**Background**

Sheet-metal shops and steel stockholders load cutting tables from flat stacks with an overhead crane. Clamps and slings mark the sheet and need two people, and magnets don't hold aluminium. There is no mains supply at the hook. The shops need a crane-hung, battery-powered vacuum lifter that one operator sets, guides and releases. They buy through lifting-gear dealers, who expect a mid-priced product that a workshop can maintain.

**Goals**

- Lift 800 kg of smooth steel or aluminium sheet, 5 mm and thicker, held level.
- Take single sheets from 1.6 × 0.8 m to 2.5 × 1.25 m, up to 3 mm out of flat.
- Be ready to lift within 10 s of gripping.
- Make 80 lifts on one charge, and recharge overnight.
- Keep the operator's hands at least 100 mm outside the edge of the widest sheet.
- Let worn sealing rubber be changed without tools.

**Constraints**

- Volume: 300 a year.
- Supply: 12 V battery carried on the lifter.
- Crane: 1 t capacity, with a hook to DIN 15401 no. 1. The lifter may weigh 140 kg at most.
- Headroom: no more than 1.15 m from the sheet's surface to the top of the lifter.
- The guiding handle must take 400 N pressed down anywhere on it.
- EN 13155 applies. At the vacuum where the warning starts, the lifter must still hold twice the rated load. It must hold the load for 5 minutes after the supply fails, and warn by light and sound. Release must take two separate actions.
- Environment: indoors, with metal dust and an oil film on the sheets.

The designer's answer:

**How much grip, and where**

800 kg is 7.85 kN, so I need 15.7 kN of holding force at the warning level. I put that level at -60 kPa, where a small pump still has plenty in reserve. Four large cups could do it. But set near the ends of a 2.5 m sheet, about 1.75 m apart, they let 5 mm steel sag by well over 10 mm; set 1.45 m apart, they leave 525 mm hanging at each end. Eight cups in four pairs reach near the ends and, with the inner pairs close in, leave no more than 705 mm between centres along the sheet.

Each cup has a rigid dish 230 mm across: 41,550 mm² × 0.06 N/mm² = 2.49 kN. Eight hold 19.9 kN, a factor of 2.5, without counting the rubber lip outside the dish. On flat sheet 208 mm would do, with a factor of 2.08; it is the bowed sheet that sets the size.

The smallest sheet asks for adjustment both ways. Motors would add cost and mass to a task done a few times a day, so everything slides by hand. Four cross arms slide on one main beam, and two cup holders slide on each arm. Square sleeves do the guiding and M10 star knobs clamp them. A knob at 3 N m presses with about 1.5 kN, which at a friction of 0.15 on two faces holds some 450 N. The cups' outline goes from about 1,450 × 745 mm to 2,040 × 1,325 mm.

The beam is 90 mm square S355 tube with a 4 mm wall. The worst setting has all arms pushed outward, with the cups 766 mm from the middle on average. Half the load, 3.92 kN, on a lever of 534 mm from the portal leg gives 2.1 kN m and about 60 MPa. The arms are 50 × 3 mm tube. A cup's even share, 981 N at 485 mm from the beam sleeve, also gives about 60 MPa.

The price of short sleeves is play. The cups hang 42.5 mm from the middle of a beam sleeve only 50 mm long, so it tips until its 2 mm of play is used up, about 2.3°. The swivels absorb that. A sleeve also cocks if someone pushes the arm at one end; it must be moved at the sleeve.

**Sharing a bowed sheet**

With rigid stems, a sheet 3 mm out of flat could hang on four cups at 1.96 kN each, against 2.49 kN of grip. So every stem is sprung, in a guide tube with a web across it. Above the web a 129 N/mm die spring carries the load and sinks about 7 of its 10 mm. With four cups 3 mm slack, the other four take 981 + 129 × 3 / 2 = 1.17 kN. A 208 mm dish, with its 2.04 kN, would hold only 1.7 times that; 230 mm holds 2.49 / 1.17 = 2.1 times. Below the web a 6 N/mm spring gives 16 mm of upward travel, so that the lifter's weight settles all the cups onto wavy sheet.

The stem is turned from C45 and runs in bronze bushes. It ends in a 22 mm ball that lets the cup tilt 12°. Vacuum enters the brass socket from the side, below the ball, so the ball needs no seal.

The dish is gravity die cast in A356; at 2,400 a year a metal die is worthwhile. The skirt is moulded nitrile, which stands oil. It grips a groove in the dish without glue, so only rubber is thrown away.

**Air that outlives the battery**

A separate tank would need its own room and brackets. The beam, portal legs and portal bar are closed tubes already, so I join them into a reservoir of about 18 litres. That demands airtight welds and a leak test before coating. A filter keeps rust away from the non-return valve.

A bought 12 V twin-head pump, 70 L/min and 100 W, starts at -76 kPa and stops at -82 kPa. It is the only driven axis: 0.45 N m at 1,700 rpm is 80 W at the shaft. Gripping opens about 10 litres of cups to the reservoir, so the vacuum drops at once to roughly -76 × 18 / 28 = -49 kPa. The pump then needs about 8 s to reach -60 kPa.

If power fails at -76 kPa, 28 litres × 0.16 bar leaves 4.5 litres of leakage before the warning level, or 0.9 L/min over five minutes. If it fails just as the green lamp lights, at -60 kPa, the same leak ends at -44 kPa, where the eight cups still hold 1.9 times the load. A 9 V cell on the relay board keeps the red lamp and sounder working.

Refilling after a lift takes about 40 s at 8.5 A, or 0.094 Ah. The lamps and controls take up to 0.3 A more, or 2.4 Ah in an eight-hour shift, so half of a 20 Ah sealed lead battery covers some 80 lifts.

**Letting go on purpose**

A solenoid valve would tie the load to the electrics. I use a hand slide valve, which stays where it is put. Toward the operator it grips; pushed 12 mm away it shuts off the reservoir and vents the cups. A sprung pin rises behind the sleeve, so one hand pulls the pin down while the other pushes. Both hands are off the grips at that moment, which I accept because the sheet is already down.

The grip bar stands 940 mm from the beam's axis, on two 20 × 50 × 2.5 mm rails, with the valve bar 200 mm behind it. At 790 mm the grips would clear the widest sheet, but the slide valve and its pin would stand over its edge. A 400 N push on the very end of the bar puts 597 N on the nearer rail, and 597 × 873 mm gives about 151 MPa at its root.

The handle draws the lifter's centre of mass about 30 mm to the operator's side, some 590 mm below the hook's seat. Empty, it hangs about 3° low at the grips, which the swivels take up on landing. With 800 kg on the cups the shift is only 125 × 30 / 925 = 4 mm on about 910 mm, or 0.3°.

**Hanging it, and fitting the box under the hook**

The pump box could hang on one end of the beam, but then the lifter would need a counterweight. I put it in the middle and span it with a portal. The box and its carry bow set the portal's height, with 24 mm to spare. The lug is 15 mm plate with a 52 × 104 mm slot for the hook. Its foot, 270 mm long, spreads the pull on the portal bar.

At 300 a year I stay with sawn tube, laser-cut plate and welding, and need tools only for the dish and the skirt. Tube sleeves have their inside seam shaved out and their bores masked from the powder coat. The box is folded 1.5 mm DC01. Fittings, valves, lamps and switches are bought.

The main hoses are 10 mm polyurethane. They run through round-rod eyes under the arms, and two bights under the beam pay out as the arms move. Each cup takes its hose on a plain elbow.

**Putting it together, and living with it**

The frame, arms, holders and handle are welded and coated first. Bushes, stems and springs go into the holders, holders onto arms, and arms onto the beam, inner pair first. Stop screws then close the ends. The box is wired on the bench, slid into the portal from the front and bolted down; the handle and hoses follow.

Charging uses a socket in the back wall. To change the battery, the lid is unscrewed, raised about 20 mm and slid out under the portal bar. The battery stands behind the bar, so it then lifts straight up.

**Checked against the brief**

- Rated load: about 60 MPa in the beam, up to three times that at the rim of the 12 mm air hole under each portal leg, and 73 MPa in an arm whose cup takes 1.17 kN on a bowed sheet, against a yield of 355 MPa. Sleeves and welds are to be tested at the proof load, and so is how level a 5 mm sheet hangs.
- Twice the load at the warning level: met by the sums, at 19.9 / 7.85 = 2.5 for the whole lifter and 2.49 / 1.17 = 2.1 for the worst cup on a sheet 3 mm out of flat, if the alarm switch changes over at -57 kPa or deeper; it needs setting against a gauge. The worst cup is to be proved by a pull at twice the load on a bowed sheet, as spring rates vary.
- Sheet sizes: met, down to about 1,450 × 745 mm. The largest sheet overhangs the cups by about 230 mm at each end.
- Flatness: met; the most loaded spring stays within its 10 mm, as 1.17 kN at 129 N/mm, less 1 mm of preload, sinks it about 8 mm.
- Ready in 10 s: about 8 s estimated; to be tested.
- 80 lifts and overnight charging: about 80 estimated, on half the battery; the charge socket's 2 A puts those 10 Ah back in about 5 hours, plus topping up; to be tested.
- Hands clear of the sheet: met. Outside the edge of a centred 1.25 m sheet, the grips stand 297 mm, the lock pin 769 - 625 = 144 mm, and the valve's sleeve 135 mm even when it is pushed in.
- Handle load: met in the rails, about 151 MPa with the push at the bar's end, against 355 MPa. The nearer upper M8 bolt then takes some 11 kN; its grade and the bending of the 12 mm flange must be worked out before release.
- Mass: about 125 kg estimated, to be weighed. With the load that is 925 kg on the 1 t crane.
- Height: met, 995 mm, or 1,005 mm with the load springs fully down.
- Hook, 12 V supply and two-action release: met, by a slot 52 mm wide for a hook 38 mm thick, the battery in the box, and a pin that must be held down while the sleeve is pushed.
- Five-minute hold and warnings: to be tested.
- Skirt change without tools: the band must stretch 38 per cent over the dish; to be tested.
- Dust and oil: nitrile, inlet screens and filter provided; to be tested in use.
- Price level: not costed.

One more weakness stays: a torn skirt stops work until it is changed. A shut-off valve on each cup would get round that, but nothing would sense a closed one. With two cups shut the factor would fall to 6 × 2.49 / 7.85 = 1.9, and the green lamp would still light. Even the smallest sheet takes all eight cups, so they have plain elbows.

design.py (build123d, millimetres) builds the pieces and their assembly, and ends with product, the parts list, where each made piece names the folder of its shop programs. Its other words: bodies: what moves as one, the first standing still; joins: how the copies of a body hold; joints: a tree, each at 0 in the pose drawn; stops: copies that meet at the end of a range; springs: their two ends; cables: drawn only; order: each copy with the way it comes from, and how far; show: about six seconds of the product at work; stands: false if it is held, hung or bolted down; mounted: what a wall, door or bench holds; carries: the load of its use; yearly: how many are made in a year; spec: the ratings, loads, sizes and flows of such a product; drives: what moves each axis; tools: tool points with their payload. Part 1 of 3:

FILE: design.py
"""Crane-hung eight-cup vacuum sheet lifter, 800 kg, on a 12 V battery."""
import math

from build123d import *


# The work: a pack of sheets, whose top one is lifted
PLATE_L, PLATE_W, PLATE_T, PLATE_Y = 2500, 1250, 30, 0
TOP_SHEET_T = 5

# Main beam, which with the portal is also the 18 litre vacuum reservoir
BEAM_L, BEAM, BEAM_Z = 1792, 90, 400
BEAM_WALL, TUBE_R = 4, 6
CAP_SEAM = 1  # takes the weld round an end cap
BEAM_STOP_X, RESERVOIR_X, SUCTION_X, DRAIN_X = 880, 112, 150, -150
BEAM_TOP, BEAM_BOTTOM = BEAM_Z + BEAM / 2, BEAM_Z - BEAM / 2

# Portal and lug
SLEEVE, SLEEVE_WALL, SLEEVE_R = 100, 4, 7
SADDLE_L = 86
SEAM_W, SEAM_DEPTH = 8, 0.3  # the tube's inside seam is shaved out of every sleeve
SLEEVE_PLAY = (SLEEVE - BEAM) / 2 - SLEEVE_WALL  # a sleeve hangs on its tube, and its knob draws it to one side
PORTAL_W, PORTAL_TOP, LEG_W = 534, 835, 70
LEG_WALL = 3
LINK_D, RING_WELD_D = 12, 25  # opens the beam to each leg; a ring weld seals the saddle round it
BRACE_W, BRACE_H, BRACE_T, BRACE_SNIPE = 90, 75, 8, 8
FOOT_L, FOOT_W, FOOT_T = 270, 50, 10
LUG_W, LUG_H, LUG_T, LUG_R, LUG_HEEL = 228, 180, 15, 46, 6
SLOT_W, SLOT_H, SLOT_Z = 52, 104, 90  # takes a 2 t crane hook, DIN 15401 no. 1
LEG_X = (PORTAL_W - LEG_W) / 2
SADDLE_Z = BEAM_Z + SLEEVE_PLAY
LEG_FOOT = SADDLE_Z + SLEEVE / 2
LEG_H = PORTAL_TOP - LEG_FOOT

# Cross arms, each with a push-in tee or cross under it that feeds its two cups
ARM_L, ARM, ARM_SLEEVE_L = 1164, 50, 50
ARM_WALL, ARM_R = 3, 6
INNER_X, OUTER_X = 310, 835
ARM_EYE_Y, ARM_STOP_Y = 212, 570
VENT_D, VENT_Y = 4, 100  # lets the air out of the arm in welding
POST_L, POST_W, POST_H, POST_THREAD_L, POST_DRILL_L = 35, 15, 22, 10, 13
UNION_REACH, UNION_H, UNION_EAR, UNION_EAR_D = 28, 18, 11, 9
EYE_D, EYE_R, EYE_LEG = 6, 19, 14  # round rod, over which the hoses slide under arms and beam
BEAM_EYE_X, BEAM_EYE_Y = 46, 34
ARM_SLEEVE_Z = BEAM_Z - SLEEVE_PLAY
ARM_Z = ARM_SLEEVE_Z - SLEEVE / 2 - ARM / 2

# Ports: G1/4 to ISO 228. Each fitting seals on the port's flat face with a captive ring, which is left out
PORT, PORT_PITCH, PORT_DRILL = 13.157, 1.337, 11.8
BOSS_D, BOSS_H, BOSS_PILOT_D, BOSS_PILOT_H, BOSS_HOLE = 22, 12, 16.8, 2.5, 17
BULKHEAD_AF, BULKHEAD_HEAD, BULKHEAD_THREAD, BULKHEAD_L, BULKHEAD_HOLE = 24, 5, 20, 22, 20.5
HOSE, HOSE_BORE, SENSE_HOSE = 10, 7, 4
FITTING_AF, FITTING_HEX, FITTING_THREAD, FITTING_D = 17, 6, 8, 16
ELBOW_RISE, ELBOW_REACH, STRAIGHT_L, HOSE_GRIP = 18, 24, 22, 12

# Clamps
WELD_NUT_AF, WELD_NUT_H, WELD_NUT_HOLE = 17, 8, 12.5  # DIN 929 M10
KNOB_D, KNOB_T, KNOB_HUB_D, KNOB_HUB_H, KNOB_LOBES = 45, 9, 18, 4, 5
KNOB_THREAD, KNOB_PITCH, KNOB_SCREW_L = 10, 1.5, 20
STOP_THREAD, STOP_HEAD, STOP_THREAD_L, STOP_DRILL, STOP_DRILL_L = 6, 10, 10, 5, 12
STOP_BOSS_D, STOP_BOSS_L, STOP_PILOT_D, STOP_BOSS_HOLE = 16, 16, 11.8, 12

# Cup holders
HOLDER, HOLDER_L, HOLDER_Y = 62, 60, 495
HOLDER_WALL, HOLDER_R = 5, 8
GUIDE_D, GUIDE_DROP = 25, 3
GUIDE_L = 88
GUIDE_BORE, WEB_DEPTH, WEB_T = 20.5, 27, 5  # the load spring stands on the web, and the landing spring lies under it
LOWER_SEAT_D, LOWER_BUSH_L, UPPER_SEAT_D, UPPER_BUSH_L, BUSH_PRESS = 21, 24, 13, 4.5, 0.05
BUSH_FLANGE_D, BUSH_FLANGE = 19, 2
STEM_CAP_D, STEM_CAP_H = 28, 13
CAP_FLOOR, CAP_HOLE, CAP_RECESS_D = 4, 8.1, 20  # the lock nut is sunk in the cap, with room for a socket spanner
STEM_OFFSET = (HOLDER + GUIDE_D) / 2 - SLEEVE_PLAY
HOLDER_Z = ARM_Z - SLEEVE_PLAY
GUIDE_TOP = HOLDER_Z + HOLDER / 2 - GUIDE_DROP
WEB_TOP = GUIDE_TOP - WEB_DEPTH

# Cups: a rubber skirt, which is changed by hand, is stretched over a rigid dish
CUP_D, CUP_H, CUP_RIM, SKIRT_H = 254, 65, 2.5, 50
DISC_D, DISC_T = 176, 11
DISC_HUB_D, DISC_HUB_H = 52, 5
LIP_W, SKIRT_STRETCH = 4, 0.4
DISH_D, DISH_H, DISH_WALL, CEILING_T, CAST_R, CAST_DRAFT = 230, 55, 6, 8, 3, 3
RIB_D, RIB_ROOT, RIB_TIP, RIB_NOTCHES, RIB_NOTCH_W, RIB_NOTCH_H = 104, 8, 4, 6, 10, 20  # the notches pass air and take a holding bar
TRIM_W, TRIM_H, TRIM_T = 8, 10, 3  # on the rib, it supports thin sheet
SEAL_CORD, SEAL_SEAT_D, SEAL_SEAT_H = 2.5, 42.2, 2
SKIRT_SLOPE = (CUP_D - DISC_D) / 2 / (SKIRT_H - CUP_RIM)
GROOVE_R, GROOVE_Z = DISC_D / 2 - LIP_W, SKIRT_H - CUP_H

# Ball swivel. Its two fine ring threads engage four turns or more, and bear under 3 MPa of shear at the rated load.
SOCKET_D, SOCKET_FOOT_H, SOCKET_NECK_D, SOCKET_H = 62, 40, 38, 72
SPIGOT, SPIGOT_L, GALLERY_D, GALLERY_TOP, SOCKET_PORT_Z = 36, 14, 25, 24, 17
SPOT_FACE_D, SPOT_FACE_DEPTH, LOCK_SCREW, LOCK_SCREW_Z, LOCK_SCREW_L = 21, 2, 4, 66, 6
SOCKET_AF, SOCKET_FLAT_L, FLAT_R, SCREEN_D, SCREEN_H = 34, 18, 9, 27, 4  # spanner flats, and a screen in the inlet
FINE_PITCH, RELIEF_W, RELIEF_DEPTH = 1.5, 3, 1.2
COLLAR_AF, COLLAR_HEX_H = 27, 14
COLLAR_THREAD, COLLAR_THREAD_L, COLLAR_THROAT, BALL_SINK = 26, 10, 18.2, 13
BALL_D, BALL_PLAY, TILT = 22, 0.25, 12
DRILL_POINT = 118
SOCKET_Z = PLATE_T + CUP_H
SOCKET_FACE = SOCKET_D / 2 - SPOT_FACE_DEPTH
BALL_Z = SOCKET_Z + SOCKET_H - BALL_SINK

# Stems, measured from the ball's centre
STEM_D, NECK_D, NECK_L, NECK_RUNOUT = 16, 12, 30, 6
NECK_SLOPE = 48  # the cone that blends the ball into the neck
STEM_AF, STEM_FLAT_Z, STEM_FLAT_L = 13, 52, 10  # hold the stem against its nut
PISTON_D, PISTON_L, STEM_STEP_D, STEM_TOP_D, STEM_THREAD, STEM_THREAD_L = 18, 14, 12, 10, 8, 15
FLOAT, SINK = 16, 10  # the stem's travel up on landing, and down under load
STEM_PLAY, TOP_PLAY, UPPER_BUSH_BORE = 0.12, 0.05, 10.05  # 0.06 of play is left once the bushes are pressed in and the stem is plated
# Landing spring, 6 N/mm: the lifter's weight takes 10 of its 16 mm. It passes through the lower bush.
SPRING_WIRE, SPRING_D, SPRING_COILS, SPRING_FREE, SPRING_L = 2, 17, 8, 51, 40
# Load spring, ISO 10243 heavy, 129 N/mm: the rated load takes 7 of its 10 mm, so the cups share it on bowed plate.
LOAD_SPRING_D, LOAD_SPRING_BORE, LOAD_SPRING_FREE = 19.5, 10.5, 38
LOAD_SPRING_L = WEB_DEPTH + SINK
SPRING_TOP = WEB_TOP - WEB_T - BUSH_FLANGE
STEM_SHOULDER = SPRING_TOP - SPRING_L - BALL_Z
STEM_STEP = SPRING_TOP - FLOAT - BALL_Z
STEM_CAP_Z = GUIDE_TOP + SINK
STEM_COLLAR = STEM_CAP_Z - BALL_Z
STEM_L = STEM_COLLAR + STEM_THREAD_L
BALL_BLEND = (BALL_D / 2 * math.cos(math.radians(NECK_SLOPE)), BALL_D / 2 * math.sin(math.radians(NECK_SLOPE)))
NECK_START = BALL_BLEND[1] + (BALL_BLEND[0] - NECK_D / 2) / math.tan(math.radians(NECK_SLOPE))

# Guide handle
RAIL_X, RAIL_W, RAIL_H, RAIL_L, HANDLE_Z = 152, 20, 50, 914, 390
RAIL_WALL, RAIL_R = 2.5, 4
FLANGE_L, FLANGE_H, FLANGE_T, HANDLE_PAD_T = 370, 60, 12, 10
HANDLE_BOLT, HANDLE_BOLT_X, HANDLE_BOLT_PITCH = 8, 172, 24
VALVE_BAR_Y, GRIP_BAR_Y = -740, -940  # keep the hands on valve and pin clear of the widest sheet
GRIP_BAR_D, GRIP_BAR_WALL, GRIP_BAR_L, GRIP_BAR_HOLE = 24, 2, 604, 24.5
GRIP_D, GRIP_L = 35, 140
GRIP_BORE = 23.2  # stretches over the bar
FLANGE_Y = -BEAM / 2 - HANDLE_PAD_T
RAIL_Y = FLANGE_Y - FLANGE_T
VALVE_BAR_L = 2 * RAIL_X - RAIL_W
GRIP_Z = HANDLE_Z - (GRIP_BAR_HOLE - GRIP_BAR_D) / 2

# Slide valve, measured forward from the valve bar. Its sleeve grips in front, and is pushed away from the operator to release.
VALVE_HEX_AF, VALVE_HEX_L, SPINDLE_D, VALVE_NOSE_D, VALVE_NOSE_L = 26, 10, 22, 26, 10
VALVE_SLEEVE_D, VALVE_SLEEVE_L, VALVE_STROKE = 40, 44, 12
VALVE_THREAD, VALVE_THREAD_L, VALVE_HOLE, VALVE_BORE = 20, 33, 20.5, 9
VALVE_CUP_ROW, VALVE_ROW_D, VALVE_DUCT_X, VALVE_DUCT_D = 46, 5, 4.5, 6.5
VALVE_L = VALVE_HEX_L + VALVE_STROKE + VALVE_SLEEVE_L + VALVE_NOSE_L
VALVE_BUSH_D, VALVE_BUSH_L, VALVE_BUSH_HOLE, VALVE_FLANGE_D, VALVE_FLANGE_T = 24.8, 20.5, 25, 32, 2
VALVE_SEAT_Y = VALVE_BAR_Y + RAIL_W / 2
VALVE_Y = VALVE_SEAT_Y - VALVE_BUSH_L
TIE_YS, TIE_W, TIE_T = (-240, -480), 4.8, 1.2  # hold the hose to the right rail

# Release lock: a sprung pin stands behind the sleeve until the other hand pulls it down (two actions, EN 13155)
LOCK_LUG_W, LOCK_LUG_T, LOCK_THREAD, LOCK_THREAD_L, LOCK_AF, LOCK_HEX_L = 24, 6, 10, 9, 12, 8
LOCK_PIN_D, LOCK_STROKE, LOCK_PLAY, LOCK_KNOB_D, LOCK_KNOB_H = 6, 6, 0.5, 21, 14
LOCK_Y = VALVE_Y - VALVE_HEX_L - VALVE_STROKE + LOCK_PLAY + LOCK_PIN_D / 2
LOCK_Z = HANDLE_Z - RAIL_H / 2 - LOCK_LUG_T
LOCK_PIN_L = HANDLE_Z - VALVE_SLEEVE_D / 2 - LOCK_PLAY + LOCK_STROKE - LOCK_Z

# Hose distributor under the beam
Y_Y, Y_STEM, Y_LEG, Y_ANGLE, Y_D, Y_GAUGE_LEG = -62, 26, 30, 40, 18, 24
Y_SCREW_X, Y_SCREW_Y, Y_WEB_T, Y_PAD_L, Y_PAD_W, Y_PAD_T = 10, -22, 4, 40, 24, 8
Y_Z = BEAM_BOTTOM - Y_PAD_T - Y_D / 2

# Pump box and its seat
BOX_W, BOX_D, BOX_H = 300, 350, 200
SHEET, LID_T, BEND_R, RIM = 1.5, 2.5, 1.5, 20
SEAT_T, SEAT_LIP, SEAT_R = 3, 18, 3
MOUNT_D, MOUNT_H, MOUNT_X, MOUNT_Y = 20, 15, 80, 155
LID_LAP, LID_SCREW_INSET, LID_SCREW_X, LID_SCREW_Y = 1, 11, 125, 118
VENTS, VENT_W, VENT_H, VENT_PITCH, VENT_SLOT_Z = 7, 6, 80, 14, 72
CARRY_SPAN, CARRY_H, CARRY_D, CARRY_R = 108, 50, 10, 15
CARRY_FOOT_D, CARRY_FOOT_TOP_D, CARRY_FOOT_H, CARRY_FOOT_RIM, CARRY_TAIL = 20, 13, 24, 8, 16
BOX_Z = BEAM_TOP + SEAT_T + MOUNT_H
FLOOR_Z = BOX_Z + SHEET
BOX_TOP = BOX_Z + BOX_H

# Front panel: x, and height over the box's underside
BUTTON_XS, BUTTON_Z, BUTTON_HOLE, BUTTON_THREAD = (13, 66, 119), 55, 22.5, 22  # IEC 60947-5-1
BEZEL_D, BEZEL_H, LENS_H, BUTTON_DEPTH, BUTTON_STROKE = 29, 4, 10, 45, 3
LEGEND_W, LEGEND_DROP, LEGEND_T = 32, 38, 1.5
METER_AT, METER_W, METER_H, METER_RIM, METER_DEPTH = (-61, 148), 60, 44, 4, 24
GAUGE_AT, GAUGE, GAUGE_RIM, GAUGE_DEPTH = (66, 130), 31, 2, 34
OUTLET_Y, OUTLET_Z = -95, 168

# Inside the box: x and y on its floor
PUMP_AT, PUMP_L, PUMP_AXIS_Z, CRANKCASE_D, CRANKCASE_L, MOTOR_D = (-12, -25), 224, 52, 100, 72, 76
PUMP_HEAD, PUMP_HEAD_Z, PUMP_HEAD_H, PUMP_PORT_X = 70, 112, 22, 88
PUMP_FOOT_X, PUMP_FOOT_Y, PUMP_FOOT_T, PUMP_SHAFT = 80, 45, 3, 12
CHECK_VALVE_L = 50
BATTERY_AT, BATTERY_L, BATTERY_W, BATTERY_H, POST_INSET = (-36, 100), 181, 77, 167, 12
TRAY_L, TRAY_W, TRAY_H, TRAY_NOTCH = 186, 82, 14, 5
STRAP_W, STRAP_T, STRAP_PITCH, ROD_L = 25, 4, 94, 188
MANIFOLD_AT, MANIFOLD, MANIFOLD_H = (RESERVOIR_X, 138), 32, 140
SENSE_PORT_Z, MANIFOLD_SCREW, MANIFOLD_CLEAR = 75, 11, 22
FILTER_HEAD, FILTER_HEAD_H, FILTER_INLET, BOWL_D, BOWL_H = 34, 30, 16, 32, 62
ALARM_AT, ALARM_D, ALARM_H = (74, 100), 26, 52
DRIVER_AT, DRIVER_L, DRIVER_W, DRIVER_H, DRIVER_SCREW = (90, -115), 84, 48, 24, (30, 29)
BOARD_AT, BOARD_L, BOARD_W, BOARD_T, BOARD_SCREW, STANDOFF_L = (-52, -121), 130, 70, 1.6, (60, 30), 16
BREAKER_AT, BREAKER_DEPTH, JACK_AT, FILTER_AT = (73, 172), 30, (-90, 150), (76, 125)  # on the back wall
SOUNDER_AT, SOUNDER_DEPTH = (-125, 120), 30  # on the left side
CLIP_YS, CLIP_Z, CLIP_BASE, CLIP_BORE = (-70, 10), 20, 19, 10  # on the left side
PLUGS = {"J1": (-58, 14), "J2": (58, 14), "J3": (46, 0), "J4": (46, -8), "J5": (-12, 30),
         "J6": (46, -24), "J7": (46, -16), "J8": (-58, -19), "J9": (-58, -3), "J10": (-58, -11)}  # on the board
BOARD_Z = BOX_Z + STANDOFF_L
PUMP_Z = FLOOR_Z + MOUNT_H
PUMP_PORT_Z = PUMP_HEAD_Z + PUMP_HEAD_H / 2

CLEARANCE = {3: 3.4, 4: 4.5, 5: 5.5, 6: 6.6, 8: 9, 10: 11}  # ISO 273
CLINCH = {4: (5.4, 7.9, 2), 5: (6.4, 8.7, 2), 6: (8.7, 11, 4)}  # hole, body, height
STANDOFF_HOLE = 4.2
UP = (Align.CENTER, Align.CENTER, Align.MIN)
DOWN = (Align.CENTER, Align.CENTER, Align.MAX)


def corners(x, y, at=(0, 0)):
    return [(at[0] + i * x, at[1] + j * y) for i in (-1, 1) for j in (-1, 1)]


def facing(point, way, x_way=None):
    """The place of a piece whose own z axis points this way."""
    return Location(Plane(origin=point, z_dir=way, x_dir=x_way))


MOUNT_HOLES = corners(MOUNT_X, MOUNT_Y)
PUMP_HOLES = corners(PUMP_FOOT_X, PUMP_FOOT_Y, PUMP_AT)
BOARD_HOLES = corners(*BOARD_SCREW, BOARD_AT)
DRIVER_HOLES = corners(*DRIVER_SCREW, DRIVER_AT)
MANIFOLD_HOLES = [(MANIFOLD_AT[0] + s * MANIFOLD_SCREW, MANIFOLD_AT[1] + s * MANIFOLD_SCREW) for s in (-1, 1)]
ROD_HOLES = [(BATTERY_AT[0], BATTERY_AT[1] + s * STRAP_PITCH / 2) for s in (-1, 1)]
END_RIM_HOLES = [(x, s * (BOX_D / 2 - LID_SCREW_INSET)) for s in (-1, 1) for x in (-LID_SCREW_X, 0, LID_SCREW_X)]
SIDE_RIM_HOLES = [(s * (BOX_W / 2 - LID_SCREW_INSET), y) for s in (-1, 1) for y in (-LID_SCREW_Y, 0, LID_SCREW_Y)]
SEAT_HOLES = [(MOUNT_HOLES, CLEARANCE[6]), ([MANIFOLD_AT, ALARM_AT], 32)]  # screws, and ways for two hoses
HANDLE_HOLES = corners(HANDLE_BOLT_X, HANDLE_BOLT_PITCH / 2)


# ---- Shared features

def tube_section(w, h, wall, r):
    with BuildSketch() as section:
        RectangleRounded(w, h, r)
        RectangleRounded(w - 2 * wall, h - 2 * wall, r - wall, mode=Mode.SUBTRACT)
    return section.sketch


def seam_track(plane, bore_size, length):
    """Along the plane's normal, in the wall that its y axis points to."""
    with Locations(plane):
        Box(SEAM_W, bore_size / 2 + SEAM_DEPTH, length, align=(Align.CENTER, Align.MIN, Align.CENTER), mode=Mode.SUBTRACT)


def half_section(points):
    """The outline of a turned piece, as radius and height."""
    with BuildSketch(Plane.XZ) as section:
        with BuildLine():
            Polyline(points, close=True)
        make_face()
    return section.sketch


def hexagon(across_flats, height, z=0):
    with BuildSketch(Plane.XY.offset(z)) as section:
        RegularPolygon(across_flats / 2, 6, major_radius=False)
    extrude(section.sketch, amount=height)


def rod(start, way, d, length, mode=Mode.ADD):
    with Locations(facing(start, way)):
        Cylinder(d / 2, length, align=UP, mode=mode)


def bore(start, way, d, depth):
    rod(start, way, d, depth, Mode.SUBTRACT)


def point_depth(d):
    return d / 2 / math.tan(math.radians(DRILL_POINT / 2))


def drilled(start, way, d, depth):
    """A blind hole that ends in the drill's point."""
    bore(start, way, d, depth)
    with Locations(facing(Vector(start) + Vector(way) * depth, way)):
        Cone(d / 2, 0, point_depth(d), align=UP, mode=Mode.SUBTRACT)


def tapped(start, way, d, thread_l, drill_d, drill_l):
    bore(start, way, d, thread_l)
    drilled(start, way, drill_d, drill_l)


def spanner_flats(across_flats, low, high):
    """Two flats that look along x, and run out in the cutter's radius beyond these heights."""
    with BuildSketch(Plane.XZ) as cuts:
        with Locations([(side * (across_flats / 2 + FLAT_R), (low + high) / 2) for side in (-1, 1)]):
            SlotCenterToCenter(high - low, 2 * FLAT_R, rotation=90)
    extrude(cuts.sketch, amount=across_flats, both=True, mode=Mode.SUBTRACT)


def end_cap(w, h, wall, r):
    with BuildPart() as cap:
        with BuildSketch():
            RectangleRounded(w - 2 * CAP_SEAM, h - 2 * CAP_SEAM, r - CAP_SEAM)
        extrude(amount=wall)
    return cap.part


# ---- Frame

def make_beam():
    with BuildPart() as beam:
        extrude(Plane.YZ * tube_section(BEAM, BEAM, BEAM_WALL, TUBE_R), amount=BEAM_L / 2, both=True)
        for x in (RESERVOIR_X, SUCTION_X):
            bore((x, BEAM / 2, 0), (0, -1, 0), BOSS_HOLE, 2 * BEAM_WALL)
        bore((DRAIN_X, 0, -BEAM / 2), (0, 0, 1), BOSS_HOLE, 2 * BEAM_WALL)
        for side in (-1, 1):
            bore((side * LEG_X, 0, BEAM / 2), (0, 0, -1), LINK_D, 2 * BEAM_WALL)
            bore((side * BEAM_STOP_X, 0, -BEAM / 2), (0, 0, 1), STOP_BOSS_HOLE, 2 * BEAM_WALL)
    return beam.part


def make_beam_cap():
    return end_cap(BEAM, BEAM, BEAM_WALL, TUBE_R)


def make_port_boss():
    with BuildPart() as boss:
        Cylinder(BOSS_D / 2, BOSS_H, align=UP)
        Cylinder(BOSS_PILOT_D / 2, BOSS_PILOT_H, align=DOWN)
        rims = boss.edges().filter_by(GeomType.CIRCLE).group_by(Axis.Z)
        chamfer(rims[0] + rims[-1], 0.5)
        Hole(PORT / 2)
    return boss.part


def make_stop_boss():
    """Blind, and welded into a tube's wall from z = 0 down, so that its screw passes no air."""
    with BuildPart() as boss:
        Cylinder(STOP_PILOT_D / 2, ARM_WALL, align=DOWN)
        chamfer(boss.edges().sort_by(Axis.Z)[-1], 0.5)
        rod((0, 0, -ARM_WALL), (0, 0, -1), STOP_BOSS_D, STOP_BOSS_L - ARM_WALL)
        tapped((0, 0, 0), (0, 0, -1), STOP_THREAD, STOP_THREAD_L, STOP_DRILL, STOP_DRILL_L)
    return boss.part


def make_saddle():
    with BuildPart() as saddle:
        extrude(Plane.YZ * tube_section(SLEEVE, SLEEVE, SLEEVE_WALL, SLEEVE_R), amount=SADDLE_L / 2, both=True)
        bore((0, 0, SLEEVE / 2), (0, 0, -1), RING_WELD_D, 2 * SLEEVE_WALL)
        seam_track(Plane.ZY, SLEEVE - 2 * SLEEVE_WALL, SADDLE_L)
    return saddle.part


def make_portal_leg():
    """Its outer face is toward +x."""
    with BuildPart() as leg:
        extrude(tube_section(LEG_W, BEAM, LEG_WALL, TUBE_R), amount=LEG_H)
        split(bisect_by=Plane((0, 0, LEG_H - BEAM / 2), z_dir=(-BEAM, 0, LEG_W)), keep=Keep.BOTTOM)
    return leg.part


def make_portal_bar():
    with BuildPart() as bar:
        extrude(Plane.YZ * tube_section(BEAM, BEAM, BEAM_WALL, TUBE_R), amount=PORTAL_W / 2, both=True)
        for side in (-1, 1):
            split(bisect_by=Plane((side * LEG_X, 0, 0), z_dir=(side * BEAM, 0, -LEG_W)), keep=Keep.BOTTOM)
    return bar.part


def make_corner_brace():
    with BuildPart() as brace:
        with BuildSketch():
            Polygon((BRACE_SNIPE, 0), (BRACE_W, 0), (BRACE_W, 3), (3, BRACE_H), (0, BRACE_H), (0, BRACE_SNIPE), align=None)
        extrude(amount=BRACE_T)
    return brace.part


def make_lug_foot():
    with BuildPart() as foot:
        with BuildSketch():
            RectangleRounded(FOOT_L, FOOT_W, 3)
        extrude(amount=FOOT_T)
    return foot.part


def make_lug():
    with BuildPart() as lug:
        with BuildSketch():
            with BuildLine():
                heel, centre = Vector(LUG_W / 2, LUG_HEEL), Vector(0, LUG_H - LUG_R)
                lean = math.degrees(math.acos(LUG_R / (heel - centre).length))
                touch = centre + (heel - centre).normalized().rotate(Axis.Z, lean) * LUG_R
                Polyline((-touch.X, touch.Y), (-heel.X, heel.Y), (-heel.X, 0), (heel.X, 0), heel, touch)
                ThreePointArc(touch, (0, LUG_H), (-touch.X, touch.Y))
            make_face()
            with Locations((0, SLOT_Z)):
                SlotOverall(SLOT_H, SLOT_W, rotation=90, mode=Mode.SUBTRACT)
        extrude(amount=LUG_T)
    return lug.part


def channel_section(width, height, t, r, rim=0):
    """A sheet bent up at both ends, and inward again by rim."""
    with BuildSketch() as section:
        with Locations((0, height / 2 if rim else height)):
            tall = height if rim else 2 * height
            RectangleRounded(width, tall, r + t)
            RectangleRounded(width - 2 * t, tall - 2 * t, r, mode=Mode.SUBTRACT)
        with Locations((0, height - 2 * t if rim else height)):
            Rectangle(width - 2 * rim, 2 * height, align=(Align.CENTER, Align.MIN), mode=Mode.SUBTRACT)
    return section.sketch


def make_box_seat():
    """Its top face is at z = 0."""
    with BuildPart() as seat:
        extrude(Plane.YZ * channel_section(BOX_D, SEAT_LIP, SEAT_T, SEAT_R).rotate(Axis.Z, 180), amount=BOX_W / 2, both=True)
        for places, d in SEAT_HOLES:
            with Locations(places):
                Hole(d / 2)
    return seat.part


def handle_plate(thickness, hole):
    with BuildPart() as plate:
        with BuildSketch():
            RectangleRounded(FLANGE_L, FLANGE_H, 4)
        extrude(amount=thickness)
        with Locations(HANDLE_HOLES):
            Hole(hole / 2)
    return plate.part


def make_handle_pad():
    return handle_plate(HANDLE_PAD_T, HANDLE_BOLT)


def make_distributor_pad():
    with BuildPart() as pad:
        with BuildSketch():
            RectangleRounded(Y_PAD_L, Y_PAD_W, 3)
        extrude(amount=Y_PAD_T)
        with Locations((-Y_SCREW_X, 0), (Y_SCREW_X, 0)):
            Hole(4 / 2)
    return pad.part


# ---- Arms and cup holders

def make_cross_arm():
    with BuildPart() as arm:
        extrude(Plane.XZ * tube_section(ARM, ARM, ARM_WALL, ARM_R), amount=ARM_L / 2, both=True)
        for end in (-1, 1):
            bore((0, end * VENT_Y, -ARM / 2), (0, 0, 1), VENT_D, 2 * ARM_WALL)
            bore((0, end * ARM_STOP_Y, -ARM / 2), (0, 0, 1), STOP_BOSS_HOLE, 2 * ARM_WALL)
    return arm.part


def make_fitting_post():
    """Its top is welded under the arm, and the tee or cross is screwed to its foot at z = 0."""
    with BuildPart() as post:
        Box(POST_W, POST_L, POST_H, align=UP)
        for end in (-1, 1):
            tapped((0, end * UNION_EAR, 0), (0, 0, 1), 4, POST_THREAD_L, 3.3, POST_DRILL_L)
    return post.part


def make_hose_eye():
    """Hangs by its two welded ends from z = 0."""
    with BuildPart() as eye:
        with BuildLine(Plane.XZ) as path:
            Line((-EYE_R, 0), (-EYE_R, -EYE_LEG))
            ThreePointArc((-EYE_R, -EYE_LEG), (0, -EYE_LEG - EYE_R), (EYE_R, -EYE_LEG))
            Line((EYE_R, -EYE_LEG), (EYE_R, 0))
        with BuildSketch(Plane((-EYE_R, 0, 0))):
            Circle(EYE_D / 2)
        sweep(path=path.wire())
    return eye.part


def make_arm_cap():
    return end_cap(ARM, ARM, ARM_WALL, ARM_R)


def make_arm_sleeve():
    with BuildPart() as sleeve:
        extrude(Plane.YZ * tube_section(SLEEVE, SLEEVE, SLEEVE_WALL, SLEEVE_R), amount=ARM_SLEEVE_L / 2, both=True)
        bore((0, -SLEEVE / 2, 0), (0, 1, 0), WELD_NUT_HOLE, 2 * SLEEVE_WALL)
        seam_track(Plane.ZY, SLEEVE - 2 * SLEEVE_WALL, ARM_SLEEVE_L)
    return sleeve.part


def make_holder_sleeve():
    with BuildPart() as sleeve:
        extrude(Plane.XZ * tube_section(HOLDER, HOLDER, HOLDER_WALL, HOLDER_R), amount=HOLDER_L / 2, both=True)
        bore((HOLDER / 2, 0, 0), (-1, 0, 0), WELD_NUT_HOLE, 2 * HOLDER_WALL)
        seam_track(Plane.XZ, HOLDER - 2 * HOLDER_WALL, HOLDER_L)
    return sleeve.part


def make_guide_tube():
    with BuildPart() as guide:
        Cylinder(GUIDE_D / 2, GUIDE_L, align=DOWN)
        Hole(UPPER_SEAT_D / 2)
        bore((0, 0, 0), (0, 0, -1), GUIDE_BORE, WEB_DEPTH)
        bore((0, 0, -GUIDE_L), (0, 0, 1), GUIDE_BORE, GUIDE_L - WEB_DEPTH - WEB_T)
        bore((0, 0, -GUIDE_L), (0, 0, 1), LOWER_SEAT_D, LOWER_BUSH_L)
    return guide.part


def make_lower_bush():
    with BuildPart() as bush:
        Cylinder((LOWER_SEAT_D + BUSH_PRESS) / 2, LOWER_BUSH_L, align=UP)
        chamfer(bush.edges().sort_by(Axis.Z)[-1], 0.5)
        Hole(PISTON_D / 2)
    return bush.part


def make_upper_bush():
    """Its flange lies under the web, so that landing drives it home."""
    with BuildPart() as bush:
        Cylinder((UPPER_SEAT_D + BUSH_PRESS) / 2, UPPER_BUSH_L, align=UP)
        chamfer(bush.edges().sort_by(Axis.Z)[-1], 0.5)
        Cylinder(BUSH_FLANGE_D / 2, BUSH_FLANGE, align=DOWN)
        Hole(UPPER_BUSH_BORE / 2)
    return bush.part


def ring(outer, inner, height):
    with BuildPart() as part:
        Cylinder(outer / 2, height, align=UP)
        Hole(inner / 2)
    return part.part


def make_stem_spring():
    return ring(SPRING_D, SPRING_D - 2 * SPRING_WIRE, SPRING_L)


def make_stem():
    shank, piston, step, top, tip = STEM_D / 2, (PISTON_D - STEM_PLAY) / 2, STEM_STEP_D / 2, (STEM_TOP_D - TOP_PLAY) / 2, STEM_THREAD / 2
    heel = STEM_SHOULDER - PISTON_L
    with BuildPart() as stem:
        with BuildSketch(Plane.XZ):
            with BuildLine():
                ThreePointArc((0, -BALL_D / 2), (BALL_D / 2, 0), BALL_BLEND)
                Polyline(BALL_BLEND, (NECK_D / 2, NECK_START), (NECK_D / 2, NECK_L), (shank, NECK_L + NECK_RUNOUT), (shank, heel - 2), (piston, heel),
                         (piston, STEM_SHOULDER - 0.3), (piston - 0.3, STEM_SHOULDER), (step, STEM_SHOULDER), (step, STEM_STEP), (top, STEM_STEP),
                         (top, STEM_COLLAR), (tip, STEM_COLLAR), (tip, STEM_L - 1), (tip - 1, STEM_L), (0, STEM_L), (0, -BALL_D / 2))
            make_face()
        revolve(axis=Axis.Z)
        spanner_flats(STEM_AF, STEM_FLAT_Z, STEM_FLAT_Z + STEM_FLAT_L)
    return stem.part


def make_stem_cap():
    """The lock nut draws it onto the stem's shoulder, at 10 N m."""
    with BuildPart() as cap:
        Cylinder(STEM_CAP_D / 2, STEM_CAP_H, align=UP)
        chamfer(cap.edges().sort_by(Axis.Z)[-1], 1.5)
        chamfer(cap.edges().sort_by(Axis.Z)[0], 0.5)
        with Locations((0, 0, STEM_CAP_H)):
            CounterBoreHole(CAP_HOLE / 2, CAP_RECESS_D / 2, STEM_CAP_H - CAP_FLOOR)
    return cap.part


# ---- Swivels and cups

COLLAR_FOOT, COLLAR_TOP = BALL_SINK - COLLAR_THREAD_L, BALL_SINK + COLLAR_HEX_H
COLLAR_SEAT_R = (BALL_D + BALL_PLAY) / 2
COLLAR_THROAT_Z = math.sqrt(COLLAR_SEAT_R ** 2 - (COLLAR_THROAT / 2) ** 2)
COLLAR_MOUTH_R = NECK_D / 2 / math.cos(math.radians(TILT)) + COLLAR_TOP * math.tan(math.radians(TILT))
SEAT_DRILL = COLLAR_THREAD - FINE_PITCH
SEAT_DEPTH = BALL_SINK + COLLAR_SEAT_R / math.sin(math.radians(DRILL_POINT / 2)) - point_depth(SEAT_DRILL)


def make_collar():
    """Keeps the ball, whose centre is the origin, in the socket; its mouth ends the tilt."""
    r, relief = COLLAR_THREAD / 2, COLLAR_THREAD / 2 - RELIEF_DEPTH
    with BuildPart() as collar:
        hexagon(COLLAR_AF, COLLAR_HEX_H, BALL_SINK)
        revolve(half_section([(0, BALL_SINK), (COLLAR_AF, BALL_SINK), (COLLAR_AF, COLLAR_TOP - COLLAR_AF / 4),
                              (COLLAR_AF / 2, COLLAR_TOP), (0, COLLAR_TOP)]), Axis.Z, mode=Mode.INTERSECT)
        revolve(half_section([(0, COLLAR_FOOT), (r - 1, COLLAR_FOOT), (r, COLLAR_FOOT + 1), (r, BALL_SINK - RELIEF_W),
                              (relief, BALL_SINK - RELIEF_W), (relief, BALL_SINK), (0, BALL_SINK)]), Axis.Z)
        Sphere(COLLAR_SEAT_R, mode=Mode.SUBTRACT)
        revolve(half_section([(0, 0), (COLLAR_THROAT / 2, 0), (COLLAR_THROAT / 2, COLLAR_THROAT_Z + 1),
                              (COLLAR_MOUTH_R, COLLAR_TOP), (0, COLLAR_TOP)]), Axis.Z, mode=Mode.SUBTRACT)
    return collar.part


def make_socket():
    """Stands on the cup at z = 0; the vacuum port and the collar's lock screw look toward +y."""
    r, relief, foot, neck = SPIGOT / 2, SPIGOT / 2 - RELIEF_DEPTH, SOCKET_D / 2, SOCKET_NECK_D / 2
    with BuildPart() as socket:
        revolve(half_section([
            (0, -SPIGOT_L), (r - 1.2, -SPIGOT_L), (r, 1.2 - SPIGOT_L), (r, -SEAL_SEAT_H - RELIEF_W), (relief, -SEAL_SEAT_H - RELIEF_W),
            (relief, -SEAL_SEAT_H), (r, -SEAL_SEAT_H), (r, 0), (foot - 0.5, 0), (foot, 0.5), (foot, SOCKET_FOOT_H - 1),
            (foot - 1, SOCKET_FOOT_H), (neck, SOCKET_FOOT_H), (neck, SOCKET_H - 1), (neck - 1, SOCKET_H), (0, SOCKET_H)]), Axis.Z)
        tapped((0, 0, SOCKET_H), (0, 0, -1), COLLAR_THREAD, BALL_SINK, SEAT_DRILL, SEAT_DEPTH)
        drilled((0, 0, -SPIGOT_L), (0, 0, 1), GALLERY_D, SPIGOT_L + GALLERY_TOP)
        bore((0, 0, -SPIGOT_L), (0, 0, 1), SCREEN_D, SCREEN_H)
        bore((0, 0, SOCKET_PORT_Z), (0, 1, 0), PORT_DRILL, foot)
        bore((0, SOCKET_FACE, SOCKET_PORT_Z), (0, 1, 0), SPOT_FACE_D, SPOT_FACE_DEPTH)
        bore((0, SOCKET_FACE, SOCKET_PORT_Z), (0, -1, 0), PORT, BOSS_H)
        bore((0, 0, LOCK_SCREW_Z), (0, 1, 0), LOCK_SCREW, neck)
        spanner_flats(SOCKET_AF, SOCKET_H - SOCKET_FLAT_L, SOCKET_H)
    return socket.part


def on_cone(r):
    """The point of this radius on the dish's cone, on which the skirt lies."""
    return r, GROOVE_Z - (r - GROOVE_R) / SKIRT_SLOPE


def dish(outside):
    """The backing disc's hollow side as it is cast, under this outline from the axis to the cone."""
    draft, hub, rib, rim = math.tan(math.radians(CAST_DRAFT)), DISC_HUB_D / 2, RIB_D / 2, DISH_D / 2
    knee, foot = GROOVE_R - DISH_WALL, -DISC_T - DISC_HUB_H
    with BuildPart() as casting:
        with BuildSketch(Plane.XZ) as section:
            with BuildLine():
                Polyline(*outside, on_cone(rim), (rim, -DISH_H), (knee + (DISH_H + GROOVE_Z) * SKIRT_SLOPE, -DISH_H), (knee, GROOVE_Z),
                         (knee + (GROOVE_Z + CEILING_T) * draft, -CEILING_T), (rib + RIB_ROOT / 2, -CEILING_T), (rib + RIB_TIP / 2, -DISH_H),
                         (rib - RIB_TIP / 2, -DISH_H), (rib - RIB_ROOT / 2, -CEILING_T), (hub - (foot + CEILING_T) * draft, -CEILING_T), (hub, foot),
                         (0, foot), close=True)
            make_face()
            fillet(section.vertices().filter_by_position(Axis.Y, -CEILING_T, -CEILING_T), CAST_R)
        revolve(axis=Axis.Z)
        with BuildSketch(Plane.XY.offset(-DISH_H)):
            with PolarLocations(rib, RIB_NOTCHES):
                Rectangle(2 * RIB_ROOT, RIB_NOTCH_W)
        extrude(amount=RIB_NOTCH_H, taper=CAST_DRAFT, mode=Mode.SUBTRACT)
    return casting.part


def make_backing_disc():
    """Its top face is at z = 0; the skirt's band lies in the groove under its edge."""
    r = DISC_D / 2
    with BuildPart() as disc:
        add(dish([(0, 0), (r - 1.5, 0), (r, -1.5), (r, -DISC_T), (GROOVE_R, -DISC_T), (GROOVE_R, GROOVE_Z)]))
        CounterBoreHole(SPIGOT / 2, SEAL_SEAT_D / 2, SEAL_SEAT_H)
    return disc.part


def make_cup():
    """The skirt, with its top edge at z = 0. It is a little smaller than the dish, and the vacuum presses it on."""
    lip, inside = DISC_T - CUP_H, LIP_W + SKIRT_STRETCH
    outside = [(DISC_D / 2, 0), (DISC_D / 2, lip + SKIRT_H), (CUP_D / 2, lip + CUP_RIM), (CUP_D / 2, lip)]
    with BuildPart() as cup:
        revolve(half_section(outside + [(r - inside, z) for r, z in reversed(outside)]), Axis.Z)
    return cup.part


# ---- Guide handle

def make_handle_flange():
    with BuildPart() as flange:
        add(handle_plate(FLANGE_T, CLEARANCE[HANDLE_BOLT]))
        with Locations((-RAIL_X, 0), (RAIL_X, 0)):
            Hole(CLEARANCE[HANDLE_BOLT] / 2)  # vents the rails in welding
    return flange.part


def make_handle_rail():
    """Runs from the flange toward -y."""
    with BuildPart() as rail:
        extrude(Plane.XZ * tube_section(RAIL_W, RAIL_H, RAIL_WALL, RAIL_R), amount=RAIL_L)
        bore((-RAIL_W / 2, GRIP_BAR_Y - RAIL_Y, 0), (1, 0, 0), GRIP_BAR_HOLE, RAIL_W)
    return rail.part


def make_rail_cap():
    return end_cap(RAIL_W, RAIL_H, RAIL_WALL, RAIL_R)


def make_valve_bar():
    with BuildPart() as bar:
        extrude(Plane.YZ * tube_section(RAIL_W, RAIL_H, RAIL_WALL, RAIL_R), amount=VALVE_BAR_L / 2, both=True)
        bore((0, -RAIL_W / 2, 0), (0, 1, 0), VALVE_BUSH_HOLE, RAIL_W)
    return bar.part


def make_valve_bush():
    """Takes the squeeze of the valve's nut off the hollow bar."""
    with BuildPart() as bush:
        Cylinder(VALVE_BUSH_D / 2, VALVE_BUSH_L, align=UP)
        chamfer(bush.edges().sort_by(Axis.Z)[-1], 0.5)
        Cylinder(VALVE_FLANGE_D / 2, VALVE_FLANGE_T, align=DOWN)
        Hole(VALVE_HOLE / 2)
    return bush.part


def make_lock_lug():
    """Reaches forward from under the valve bar to the plunger, which is at the origin."""
    with BuildPart() as lug:
        with BuildSketch():
            Circle(LOCK_LUG_W / 2)
            Rectangle(LOCK_LUG_W, VALVE_SEAT_Y - RAIL_R - LOCK_Y, align=(Align.CENTER, Align.MIN))
        extrude(amount=LOCK_LUG_T)
        Hole(LOCK_THREAD / 2)
    return lug.part


def make_grip_bar():
    return ring(GRIP_BAR_D, GRIP_BAR_D - 2 * GRIP_BAR_WALL, GRIP_BAR_L)


# ---- Pump box

FLOOR_HOLES = [(MOUNT_HOLES, CLINCH[6][0]), (PUMP_HOLES, CLEARANCE[6]), (BOARD_HOLES, STANDOFF_HOLE), (DRIVER_HOLES, CLINCH[4][0]),
               (MANIFOLD_HOLES, CLEARANCE[4]), (ROD_HOLES, CLINCH[5][0]), ([MANIFOLD_AT], MANIFOLD_CLEAR), ([ALARM_AT], BULKHEAD_HOLE)]
BACK_HOLES = [(BREAKER_AT, 12.2), (JACK_AT, 8.2), (FILTER_AT, BULKHEAD_HOLE)]
WINDOWS = [(METER_AT, METER_W + 0.4, METER_H + 0.4), (GAUGE_AT, GAUGE + 0.4, GAUGE + 0.4)]
SIDE_D = BOX_D - 2 * SHEET
SIDE_RIM_L = BOX_D - 2 * RIM - 1
SIDE_KNEE = BOX_H - SHEET - BEND_R


def make_box_shell():
    """Floor, front panel and back wall in one sheet."""
    with BuildPart() as shell:
        extrude(Plane.YZ * channel_section(BOX_D, BOX_H, SHEET, BEND_R, RIM), amount=BOX_W / 2, both=True)
        for places, d in FLOOR_HOLES:
            for x, y in places:
                bore((x, y, 0), (0, 0, 1), d, SHEET)
        for x, y in END_RIM_HOLES:
            bore((x, y, BOX_H), (0, 0, -1), CLINCH[4][0], SHEET)
        for (x, z), d in BACK_HOLES:
            bore((x, BOX_D / 2, z), (0, -1, 0), d, SHEET)
        with BuildSketch(Plane.XZ.offset(BOX_D / 2)):
            with Locations([(x, BUTTON_Z) for x in BUTTON_XS]):
                Circle(BUTTON_HOLE / 2)
            for at, w, h in WINDOWS:
                with Locations(at):
                    Rectangle(w, h)
        extrude(amount=-SHEET, mode=Mode.SUBTRACT)
    return shell.part


def side_face(side):
    """A side of the box up to its bend; side is -1 on the left and 1 on the right."""
    with BuildSketch() as face:
        with Locations((0, SHEET)):
            Rectangle(SIDE_D, SIDE_KNEE - 2 * SHEET, align=(Align.CENTER, Align.MIN))
        fillet(face.vertices().group_by(Axis.Y)[0], BEND_R)
        with Locations((0, SHEET)):
            Rectangle(SIDE_RIM_L, SIDE_KNEE - SHEET, align=(Align.CENTER, Align.MIN))
        with Locations((PUMP_AT[1], VENT_SLOT_Z)), GridLocations(VENT_PITCH, 0, VENTS, 1):
            SlotOverall(VENT_H, VENT_W, rotation=90, mode=Mode.SUBTRACT)
        with Locations((OUTLET_Y, OUTLET_Z) if side > 0 else SOUNDER_AT):
            Circle((BULKHEAD_HOLE if side > 0 else BUTTON_HOLE) / 2, mode=Mode.SUBTRACT)
    return face.sketch


def box_side(side):
    """Its outer face is at x = 0."""
    with BuildPart() as wall:
        extrude(Plane.YZ * side_face(side), amount=-side * SHEET)
        with BuildSketch(Plane.XZ):
            with Locations((-side * RIM, BOX_H - RIM)):
                RectangleRounded(2 * RIM, 2 * RIM, BEND_R + SHEET)
                RectangleRounded(2 * (RIM - SHEET), 2 * (RIM - SHEET), BEND_R, mode=Mode.SUBTRACT)
            with Locations((-side * RIM / 2, SIDE_KNEE)):
                Rectangle(RIM, RIM, align=(Align.CENTER, Align.MIN), mode=Mode.INTERSECT)
        extrude(amount=SIDE_RIM_L / 2, both=True)
        for y in (-LID_SCREW_Y, 0, LID_SCREW_Y):
            bore((-side * LID_SCREW_INSET, y, BOX_H), (0, 0, -1), CLINCH[4][0], SHEET)
    return wall.part


def make_left_side():
    return box_side(-1)


def make_right_side():
    return box_side(1)


def make_lid():
    with BuildPart() as lid:
        with BuildSketch():
            RectangleRounded(BOX_W + 2 * LID_LAP, BOX_D + 2 * LID_LAP, 3)
            with Locations(END_RIM_HOLES + SIDE_RIM_HOLES):
                Circle(CLEARANCE[4] / 2, mode=Mode.SUBTRACT)
            with GridLocations(CARRY_SPAN, 0, 2, 1):
                Circle(CLEARANCE[CARRY_D] / 2, mode=Mode.SUBTRACT)
        extrude(amount=LID_T)
    return lid.part


def make_carry_bow():
    """The lid's top face is at z = 0."""
    with BuildPart() as bow:
        with BuildLine(Plane.XZ) as path:
            FilletPolyline((-CARRY_SPAN / 2, -CARRY_TAIL), (-CARRY_SPAN / 2, CARRY_H), (CARRY_SPAN / 2, CARRY_H),
                           (CARRY_SPAN / 2, -CARRY_TAIL), radius=CARRY_R)
        with BuildSketch(Plane((-CARRY_SPAN / 2, 0, -CARRY_TAIL))):
            Circle(CARRY_D / 2)
        sweep(path=path.wire())
    return bow.part


def make_carry_foot():
    with BuildPart() as foot:
        revolve(half_section([(CARRY_D / 2, 0), (CARRY_FOOT_D / 2, 0), (CARRY_FOOT_D / 2, CARRY_FOOT_RIM),
                              (CARRY_FOOT_TOP_D / 2, CARRY_FOOT_H), (CARRY_D / 2, CARRY_FOOT_H)]), Axis.Z)
    return foot.part


def make_battery_tray():
    with BuildPart() as tray:
        extrude(Plane.YZ * channel_section(TRAY_W, TRAY_H, SHEET, BEND_R), amount=TRAY_L / 2 - TRAY_NOTCH, both=True)
        extrude(Plane.XZ * channel_section(TRAY_L, TRAY_H, SHEET, BEND_R), amount=TRAY_W / 2 - TRAY_NOTCH, both=True)
    return tray.part


def make_battery_strap():
    with BuildPart() as strap:
        with BuildSketch():
            RectangleRounded(STRAP_W, STRAP_PITCH + 16, 5)
            with GridLocations(0, STRAP_PITCH, 1, 2):
                Circle(CLEARANCE[5] / 2, mode=Mode.SUBTRACT)
        extrude(amount=STRAP_T)
    return strap.part


def make_manifold():
    """Joins reservoir (below), slide valve (above) and vacuum switch (-x)."""
    with BuildPart() as block:
        Box(MANIFOLD, MANIFOLD, MANIFOLD_H, align=UP)
        Hole(PORT_DRILL / 2)
        bore((0, 0, 0), (0, 0, 1), PORT, BOSS_H)
        bore((0, 0, MANIFOLD_H), (0, 0, -1), PORT, BOSS_H)
        bore((0, 0, SENSE_PORT_Z), (-1, 0, 0), 4.2, MANIFOLD / 2)
        bore((-MANIFOLD / 2, 0, SENSE_PORT_Z), (1, 0, 0), 5, 8)
        for s in (-1, 1):
            tapped((s * MANIFOLD_SCREW, s * MANIFOLD_SCREW, 0), (0, 0, 1), 4, 9, 3.3, 12)
    return block.part


def make_relay_board():
    with BuildPart() as board:
        with BuildSketch():
            Rectangle(BOARD_L, BOARD_W)
            with Locations(corners(*BOARD_SCREW)):
                Circle(3.2 / 2, mode=Mode.SUBTRACT)
        extrude(amount=BOARD_T)
    return board.part


# ---- Bought: standard parts

def cap_screw(d, length, head):
    with BuildPart() as screw:
        Cylinder(head / 2, d, align=UP)
        chamfer(screw.edges().sort_by(Axis.Z)[-1], d / 12)
        Cylinder(d / 2, length, align=DOWN)
        with BuildSketch(Plane.XY.offset(d)):
            RegularPolygon(0.38 * d, 6, major_radius=False)
        extrude(amount=-d / 2, mode=Mode.SUBTRACT)
    return screw.part


def button_screw(d, length, head, height):
    with BuildPart() as screw:
        Cylinder(head / 2, height, align=UP)
        fillet(screw.edges().sort_by(Axis.Z)[-1], 0.8 * height)
        Cylinder(d / 2, length, align=DOWN)
        with BuildSketch(Plane.XY.offset(height)):
            RegularPolygon(0.3 * d, 6, major_radius=False)
        extrude(amount=-height / 2, mode=Mode.SUBTRACT)
    return screw.part


def nut(d, across_flats, height):
    with BuildPart() as part:
        hexagon(across_flats, height)
        Hole(d / 2)
    return part.part


def clinch_nut(d):
    hole, body, height = CLINCH[d]
    with BuildPart() as part:
        Cylinder(body / 2, height, align=UP)
        Cylinder(hole / 2, 0.9, align=DOWN)
        Hole(d / 2)
    return part.part


def stud(d, length):
    with BuildPart() as part:
        Cylinder(d / 2, length, align=DOWN)
    return part.part

def make_o_ring():
    with BuildPart() as seal:
        Torus((SPIGOT + SEAL_CORD) / 2, SEAL_CORD / 2)
    return seal.part


def make_support_ring():
    """A length of U trim, closed to a ring; the rib's edge is at z = 0."""
    with BuildPart() as trim:
        with Locations((0, 0, -TRIM_T)):
            add(ring(RIB_D + TRIM_W, RIB_D - TRIM_W, TRIM_H))
        add(ring(RIB_D + RIB_TIP, RIB_D - RIB_TIP, TRIM_H), mode=Mode.SUBTRACT)
    return trim.part


def make_inlet_screen():
    """Its rubber rim is squeezed into the seat."""
    with BuildPart() as screen:
        Cylinder(SCREEN_D / 2 + 0.3, SCREEN_H, align=UP)
        bore((0, 0, 0), (0, 0, 1), SCREEN_D - 5, SCREEN_H - 0.6)
        with GridLocations(4, 4, 4, 4):
            Hole(3 / 2)
    return screen.part


def make_lock_plunger():
    """Its hexagon bears on z = 0 from below."""
    with BuildPart() as body:
        hexagon(LOCK_AF, LOCK_HEX_L, -LOCK_HEX_L)
        Cylinder(LOCK_THREAD / 2, LOCK_THREAD_L, align=UP)
        Hole((LOCK_PIN_D + 0.06) / 2)
    return body.part


def make_lock_pin():
    with BuildPart() as pin:
        with Locations((0, 0, -LOCK_HEX_L)):
            Cylinder(LOCK_KNOB_D / 2 - 4, LOCK_KNOB_H, align=DOWN)
            Cylinder(LOCK_PIN_D / 2, LOCK_HEX_L + LOCK_PIN_L, align=UP)
        chamfer(pin.edges().sort_by(Axis.Z)[-1], 0.5)
        rod((0, 0, -LOCK_HEX_L - LOCK_KNOB_H), (0, 0, 1), LOCK_KNOB_D, 6)
        fillet(pin.edges().sort_by(Axis.Z)[0], 3)
    return pin.part


def make_weld_nut():
    with BuildPart() as part:
        hexagon(WELD_NUT_AF, WELD_NUT_H)
        Cylinder(WELD_NUT_HOLE / 2 - 0.1, 1, align=DOWN)
        Hole(KNOB_THREAD / 2)
    return part.part


def make_star_knob():
    with BuildPart() as knob:
        with BuildSketch(Plane.XY.offset(KNOB_HUB_H)) as star:
            Circle(KNOB_D / 2)
            with PolarLocations(KNOB_D / 2 + 1, KNOB_LOBES, start_angle=18):
                Circle(KNOB_D / 5, mode=Mode.SUBTRACT)
            fillet(star.vertices(), 3.5)
        extrude(amount=KNOB_T)
        fillet(knob.edges().group_by(Axis.Z)[-1] + knob.edges().group_by(Axis.Z)[0], 2)
        Cylinder(KNOB_HUB_D / 2, KNOB_HUB_H + KNOB_T + 1, align=UP)
        Cylinder(KNOB_THREAD / 2, KNOB_SCREW_L, align=DOWN)
    return knob.part


def make_rubber_mount():
    with BuildPart() as mount:
        Cylinder(MOUNT_D / 2, MOUNT_H, align=UP)
        rod((0, 0, MOUNT_H), (0, 0, 1), 6, 12)
        bore((0, 0, 0), (0, 0, 1), 6, 8)
    return mount.part


def make_grip():
    """Its open end is at z = 0."""
    with BuildPart() as grip:
        Cylinder(GRIP_D / 2, GRIP_L + 4, align=UP)
        fillet(grip.edges().sort_by(Axis.Z)[-1], 5)
        bore((0, 0, 0), (0, 0, 1), GRIP_BORE, GRIP_L)
    return grip.part


def make_hose_tie():
    """Goes round a rail, whose axis is z, and round the hose at its upper inner corner; its head lies under the rail."""
    with BuildPart() as tie:
        with BuildSketch():
            for grow, mode in ((TIE_T, Mode.ADD), (0, Mode.SUBTRACT)):
                with BuildSketch(mode=Mode.PRIVATE) as bundle:
                    Polygon((RAIL_W / 2, -RAIL_H / 2), (RAIL_W / 2, RAIL_H / 2), (-RAIL_W / 2 - HOSE, RAIL_H / 2),
                            (-RAIL_W / 2 - HOSE, RAIL_H / 2 - HOSE), (-RAIL_W / 2 - 1, -RAIL_H / 2), align=None)
                    fillet(bundle.vertices(), RAIL_R)
                add(offset(bundle.sketch, grow, mode=Mode.PRIVATE) if grow else bundle.sketch, mode=mode)
        extrude(amount=TIE_W / 2, both=True)
        with Locations((0, -RAIL_H / 2 - 3, 0)):
            Box(8, 5, 8)
    return tie.part


def make_cable_clip():
    """Its sticky base is at z = 0, and the leads pass along y."""
    with BuildPart() as clip:
        Box(CLIP_BASE, CLIP_BASE, 2, align=UP)
        rod((0, -4, 2 + CLIP_BORE / 2), (0, 1, 0), CLIP_BORE + 3, 8)
        bore((0, -4, 2 + CLIP_BORE / 2 + 0.2), (0, 1, 0), CLIP_BORE, 8)
    return clip.part


def sheets(thickness):
    with BuildPart() as plate:
        Box(PLATE_L, PLATE_W, thickness, align=UP)
    return plate.part


# ---- Bought: vacuum parts. A fitting's hexagon stands on z = 0, and its thread points down.

def hose_socket(mouth, inward, hose=HOSE):
    """The release ring and the bore of a push-in port."""
    with Locations(facing(Vector(mouth) + Vector(inward) * 1.5, inward)):
        add(ring(2 * hose, hose + 2, 1.5), mode=Mode.SUBTRACT)
    bore(mouth, inward, hose, HOSE_GRIP)


def make_elbow():
    with BuildPart() as fitting:
        hexagon(FITTING_AF, FITTING_HEX)
        Cylinder(FITTING_D / 2 - 1, ELBOW_RISE, align=UP)
        Cylinder(PORT / 2, FITTING_THREAD, align=DOWN)
        with Locations((0, 0, ELBOW_RISE)):
            Sphere(FITTING_D / 2 - 0.5)
        rod((-2, 0, ELBOW_RISE), (1, 0, 0), FITTING_D, ELBOW_REACH + 2)
        hose_socket((ELBOW_REACH, 0, ELBOW_RISE), (-1, 0, 0))
        bore((0, 0, ELBOW_RISE), (1, 0, 0), HOSE_BORE, ELBOW_REACH)
        bore((0, 0, ELBOW_RISE + 2), (0, 0, -1), HOSE_BORE + 1, ELBOW_RISE + FITTING_THREAD + 2)
    return fitting.part


def union_fitting(*onward):
    """A flat tee, or with an onward leg a cross; it is fed from -x, and has a screw ear on each side of that leg."""
    ways = [Vector(way) for way in ((-1, 0, 0), (0, -1, 0), (0, 1, 0), *onward)]
    with BuildPart() as fitting:
        Cylinder(FITTING_D / 2 + 2, UNION_H)
        for way in ways:
            rod((0, 0, 0), way, FITTING_D, UNION_REACH)
        with Locations([(-UNION_EAR, end * UNION_EAR) for end in (-1, 1)]):
            Cylinder(UNION_EAR_D / 2, UNION_H)
            Hole(CLEARANCE[4] / 2)
        Cylinder(HOSE_BORE / 2 + 2, HOSE_BORE + 1, mode=Mode.SUBTRACT)
        for way in ways:
            hose_socket(way * UNION_REACH, -way)
            bore((0, 0, 0), way, HOSE_BORE, UNION_REACH)
    return fitting.part


def straight_fitting(hose=HOSE, thread=PORT):
    small = thread < PORT
    with BuildPart() as fitting:
        hexagon(10 if small else FITTING_AF, FITTING_HEX)
        Cylinder(hose / 2 + (2.5 if small else 3), STRAIGHT_L, align=UP)
        Cylinder(thread / 2, 4 if small else FITTING_THREAD, align=DOWN)
        hose_socket((0, 0, STRAIGHT_L), (0, 0, -1), hose)
        Hole(0.35 * hose)
    return fitting.part


def make_bulkhead():
    with BuildPart() as coupling:
        hexagon(BULKHEAD_AF, BULKHEAD_HEAD)
        Cylinder(BULKHEAD_THREAD / 2, BULKHEAD_L, align=DOWN)
        Hole(PORT / 2)
    return coupling.part


def make_drain_plug():
    with BuildPart() as screw:
        Cylinder(18 / 2, 3, align=UP)
        Cylinder(PORT / 2, BOSS_H, align=DOWN)
        with BuildSketch(Plane.XY.offset(3)):
            RegularPolygon(6 / 2, 6, major_radius=False)
        extrude(amount=-7, mode=Mode.SUBTRACT)
    return screw.part


def make_distributor():
    """Lies flat; its stem points to -y, its two legs and the gauge branch to +y."""
    legs = [((0, -1, 0), Y_STEM, Y_D, HOSE), ((0, 1, 0), Y_GAUGE_LEG, 9, SENSE_HOSE)]
    legs += [((s * math.sin(math.radians(Y_ANGLE)), math.cos(math.radians(Y_ANGLE)), 0), Y_LEG, Y_D - 1, HOSE) for s in (-1, 1)]
    with BuildPart() as fork:
        Sphere(Y_D / 2 - 0.2)
        for way, length, d, hose in legs:
            rod((0, 0, 0), way, d, length)
        with BuildSketch(Plane.XY.offset(Y_D / 2)):
            with Locations((0, Y_SCREW_Y - Y_Y)):
                SlotOverall(2 * Y_SCREW_X + 10, 10)
            Rectangle(8, Y_SCREW_Y - Y_Y, align=(Align.CENTER, Align.MIN))
            with Locations([(s * Y_SCREW_X, Y_SCREW_Y - Y_Y) for s in (-1, 1)]):
                Circle(CLEARANCE[4] / 2, mode=Mode.SUBTRACT)
        extrude(amount=-Y_WEB_T)
        for way, length, d, hose in legs:
            bore((0, 0, 0), way, 0.7 * hose, length)
            bore(Vector(way) * length, -Vector(way), hose, HOSE_GRIP - 2)
    return fork.part
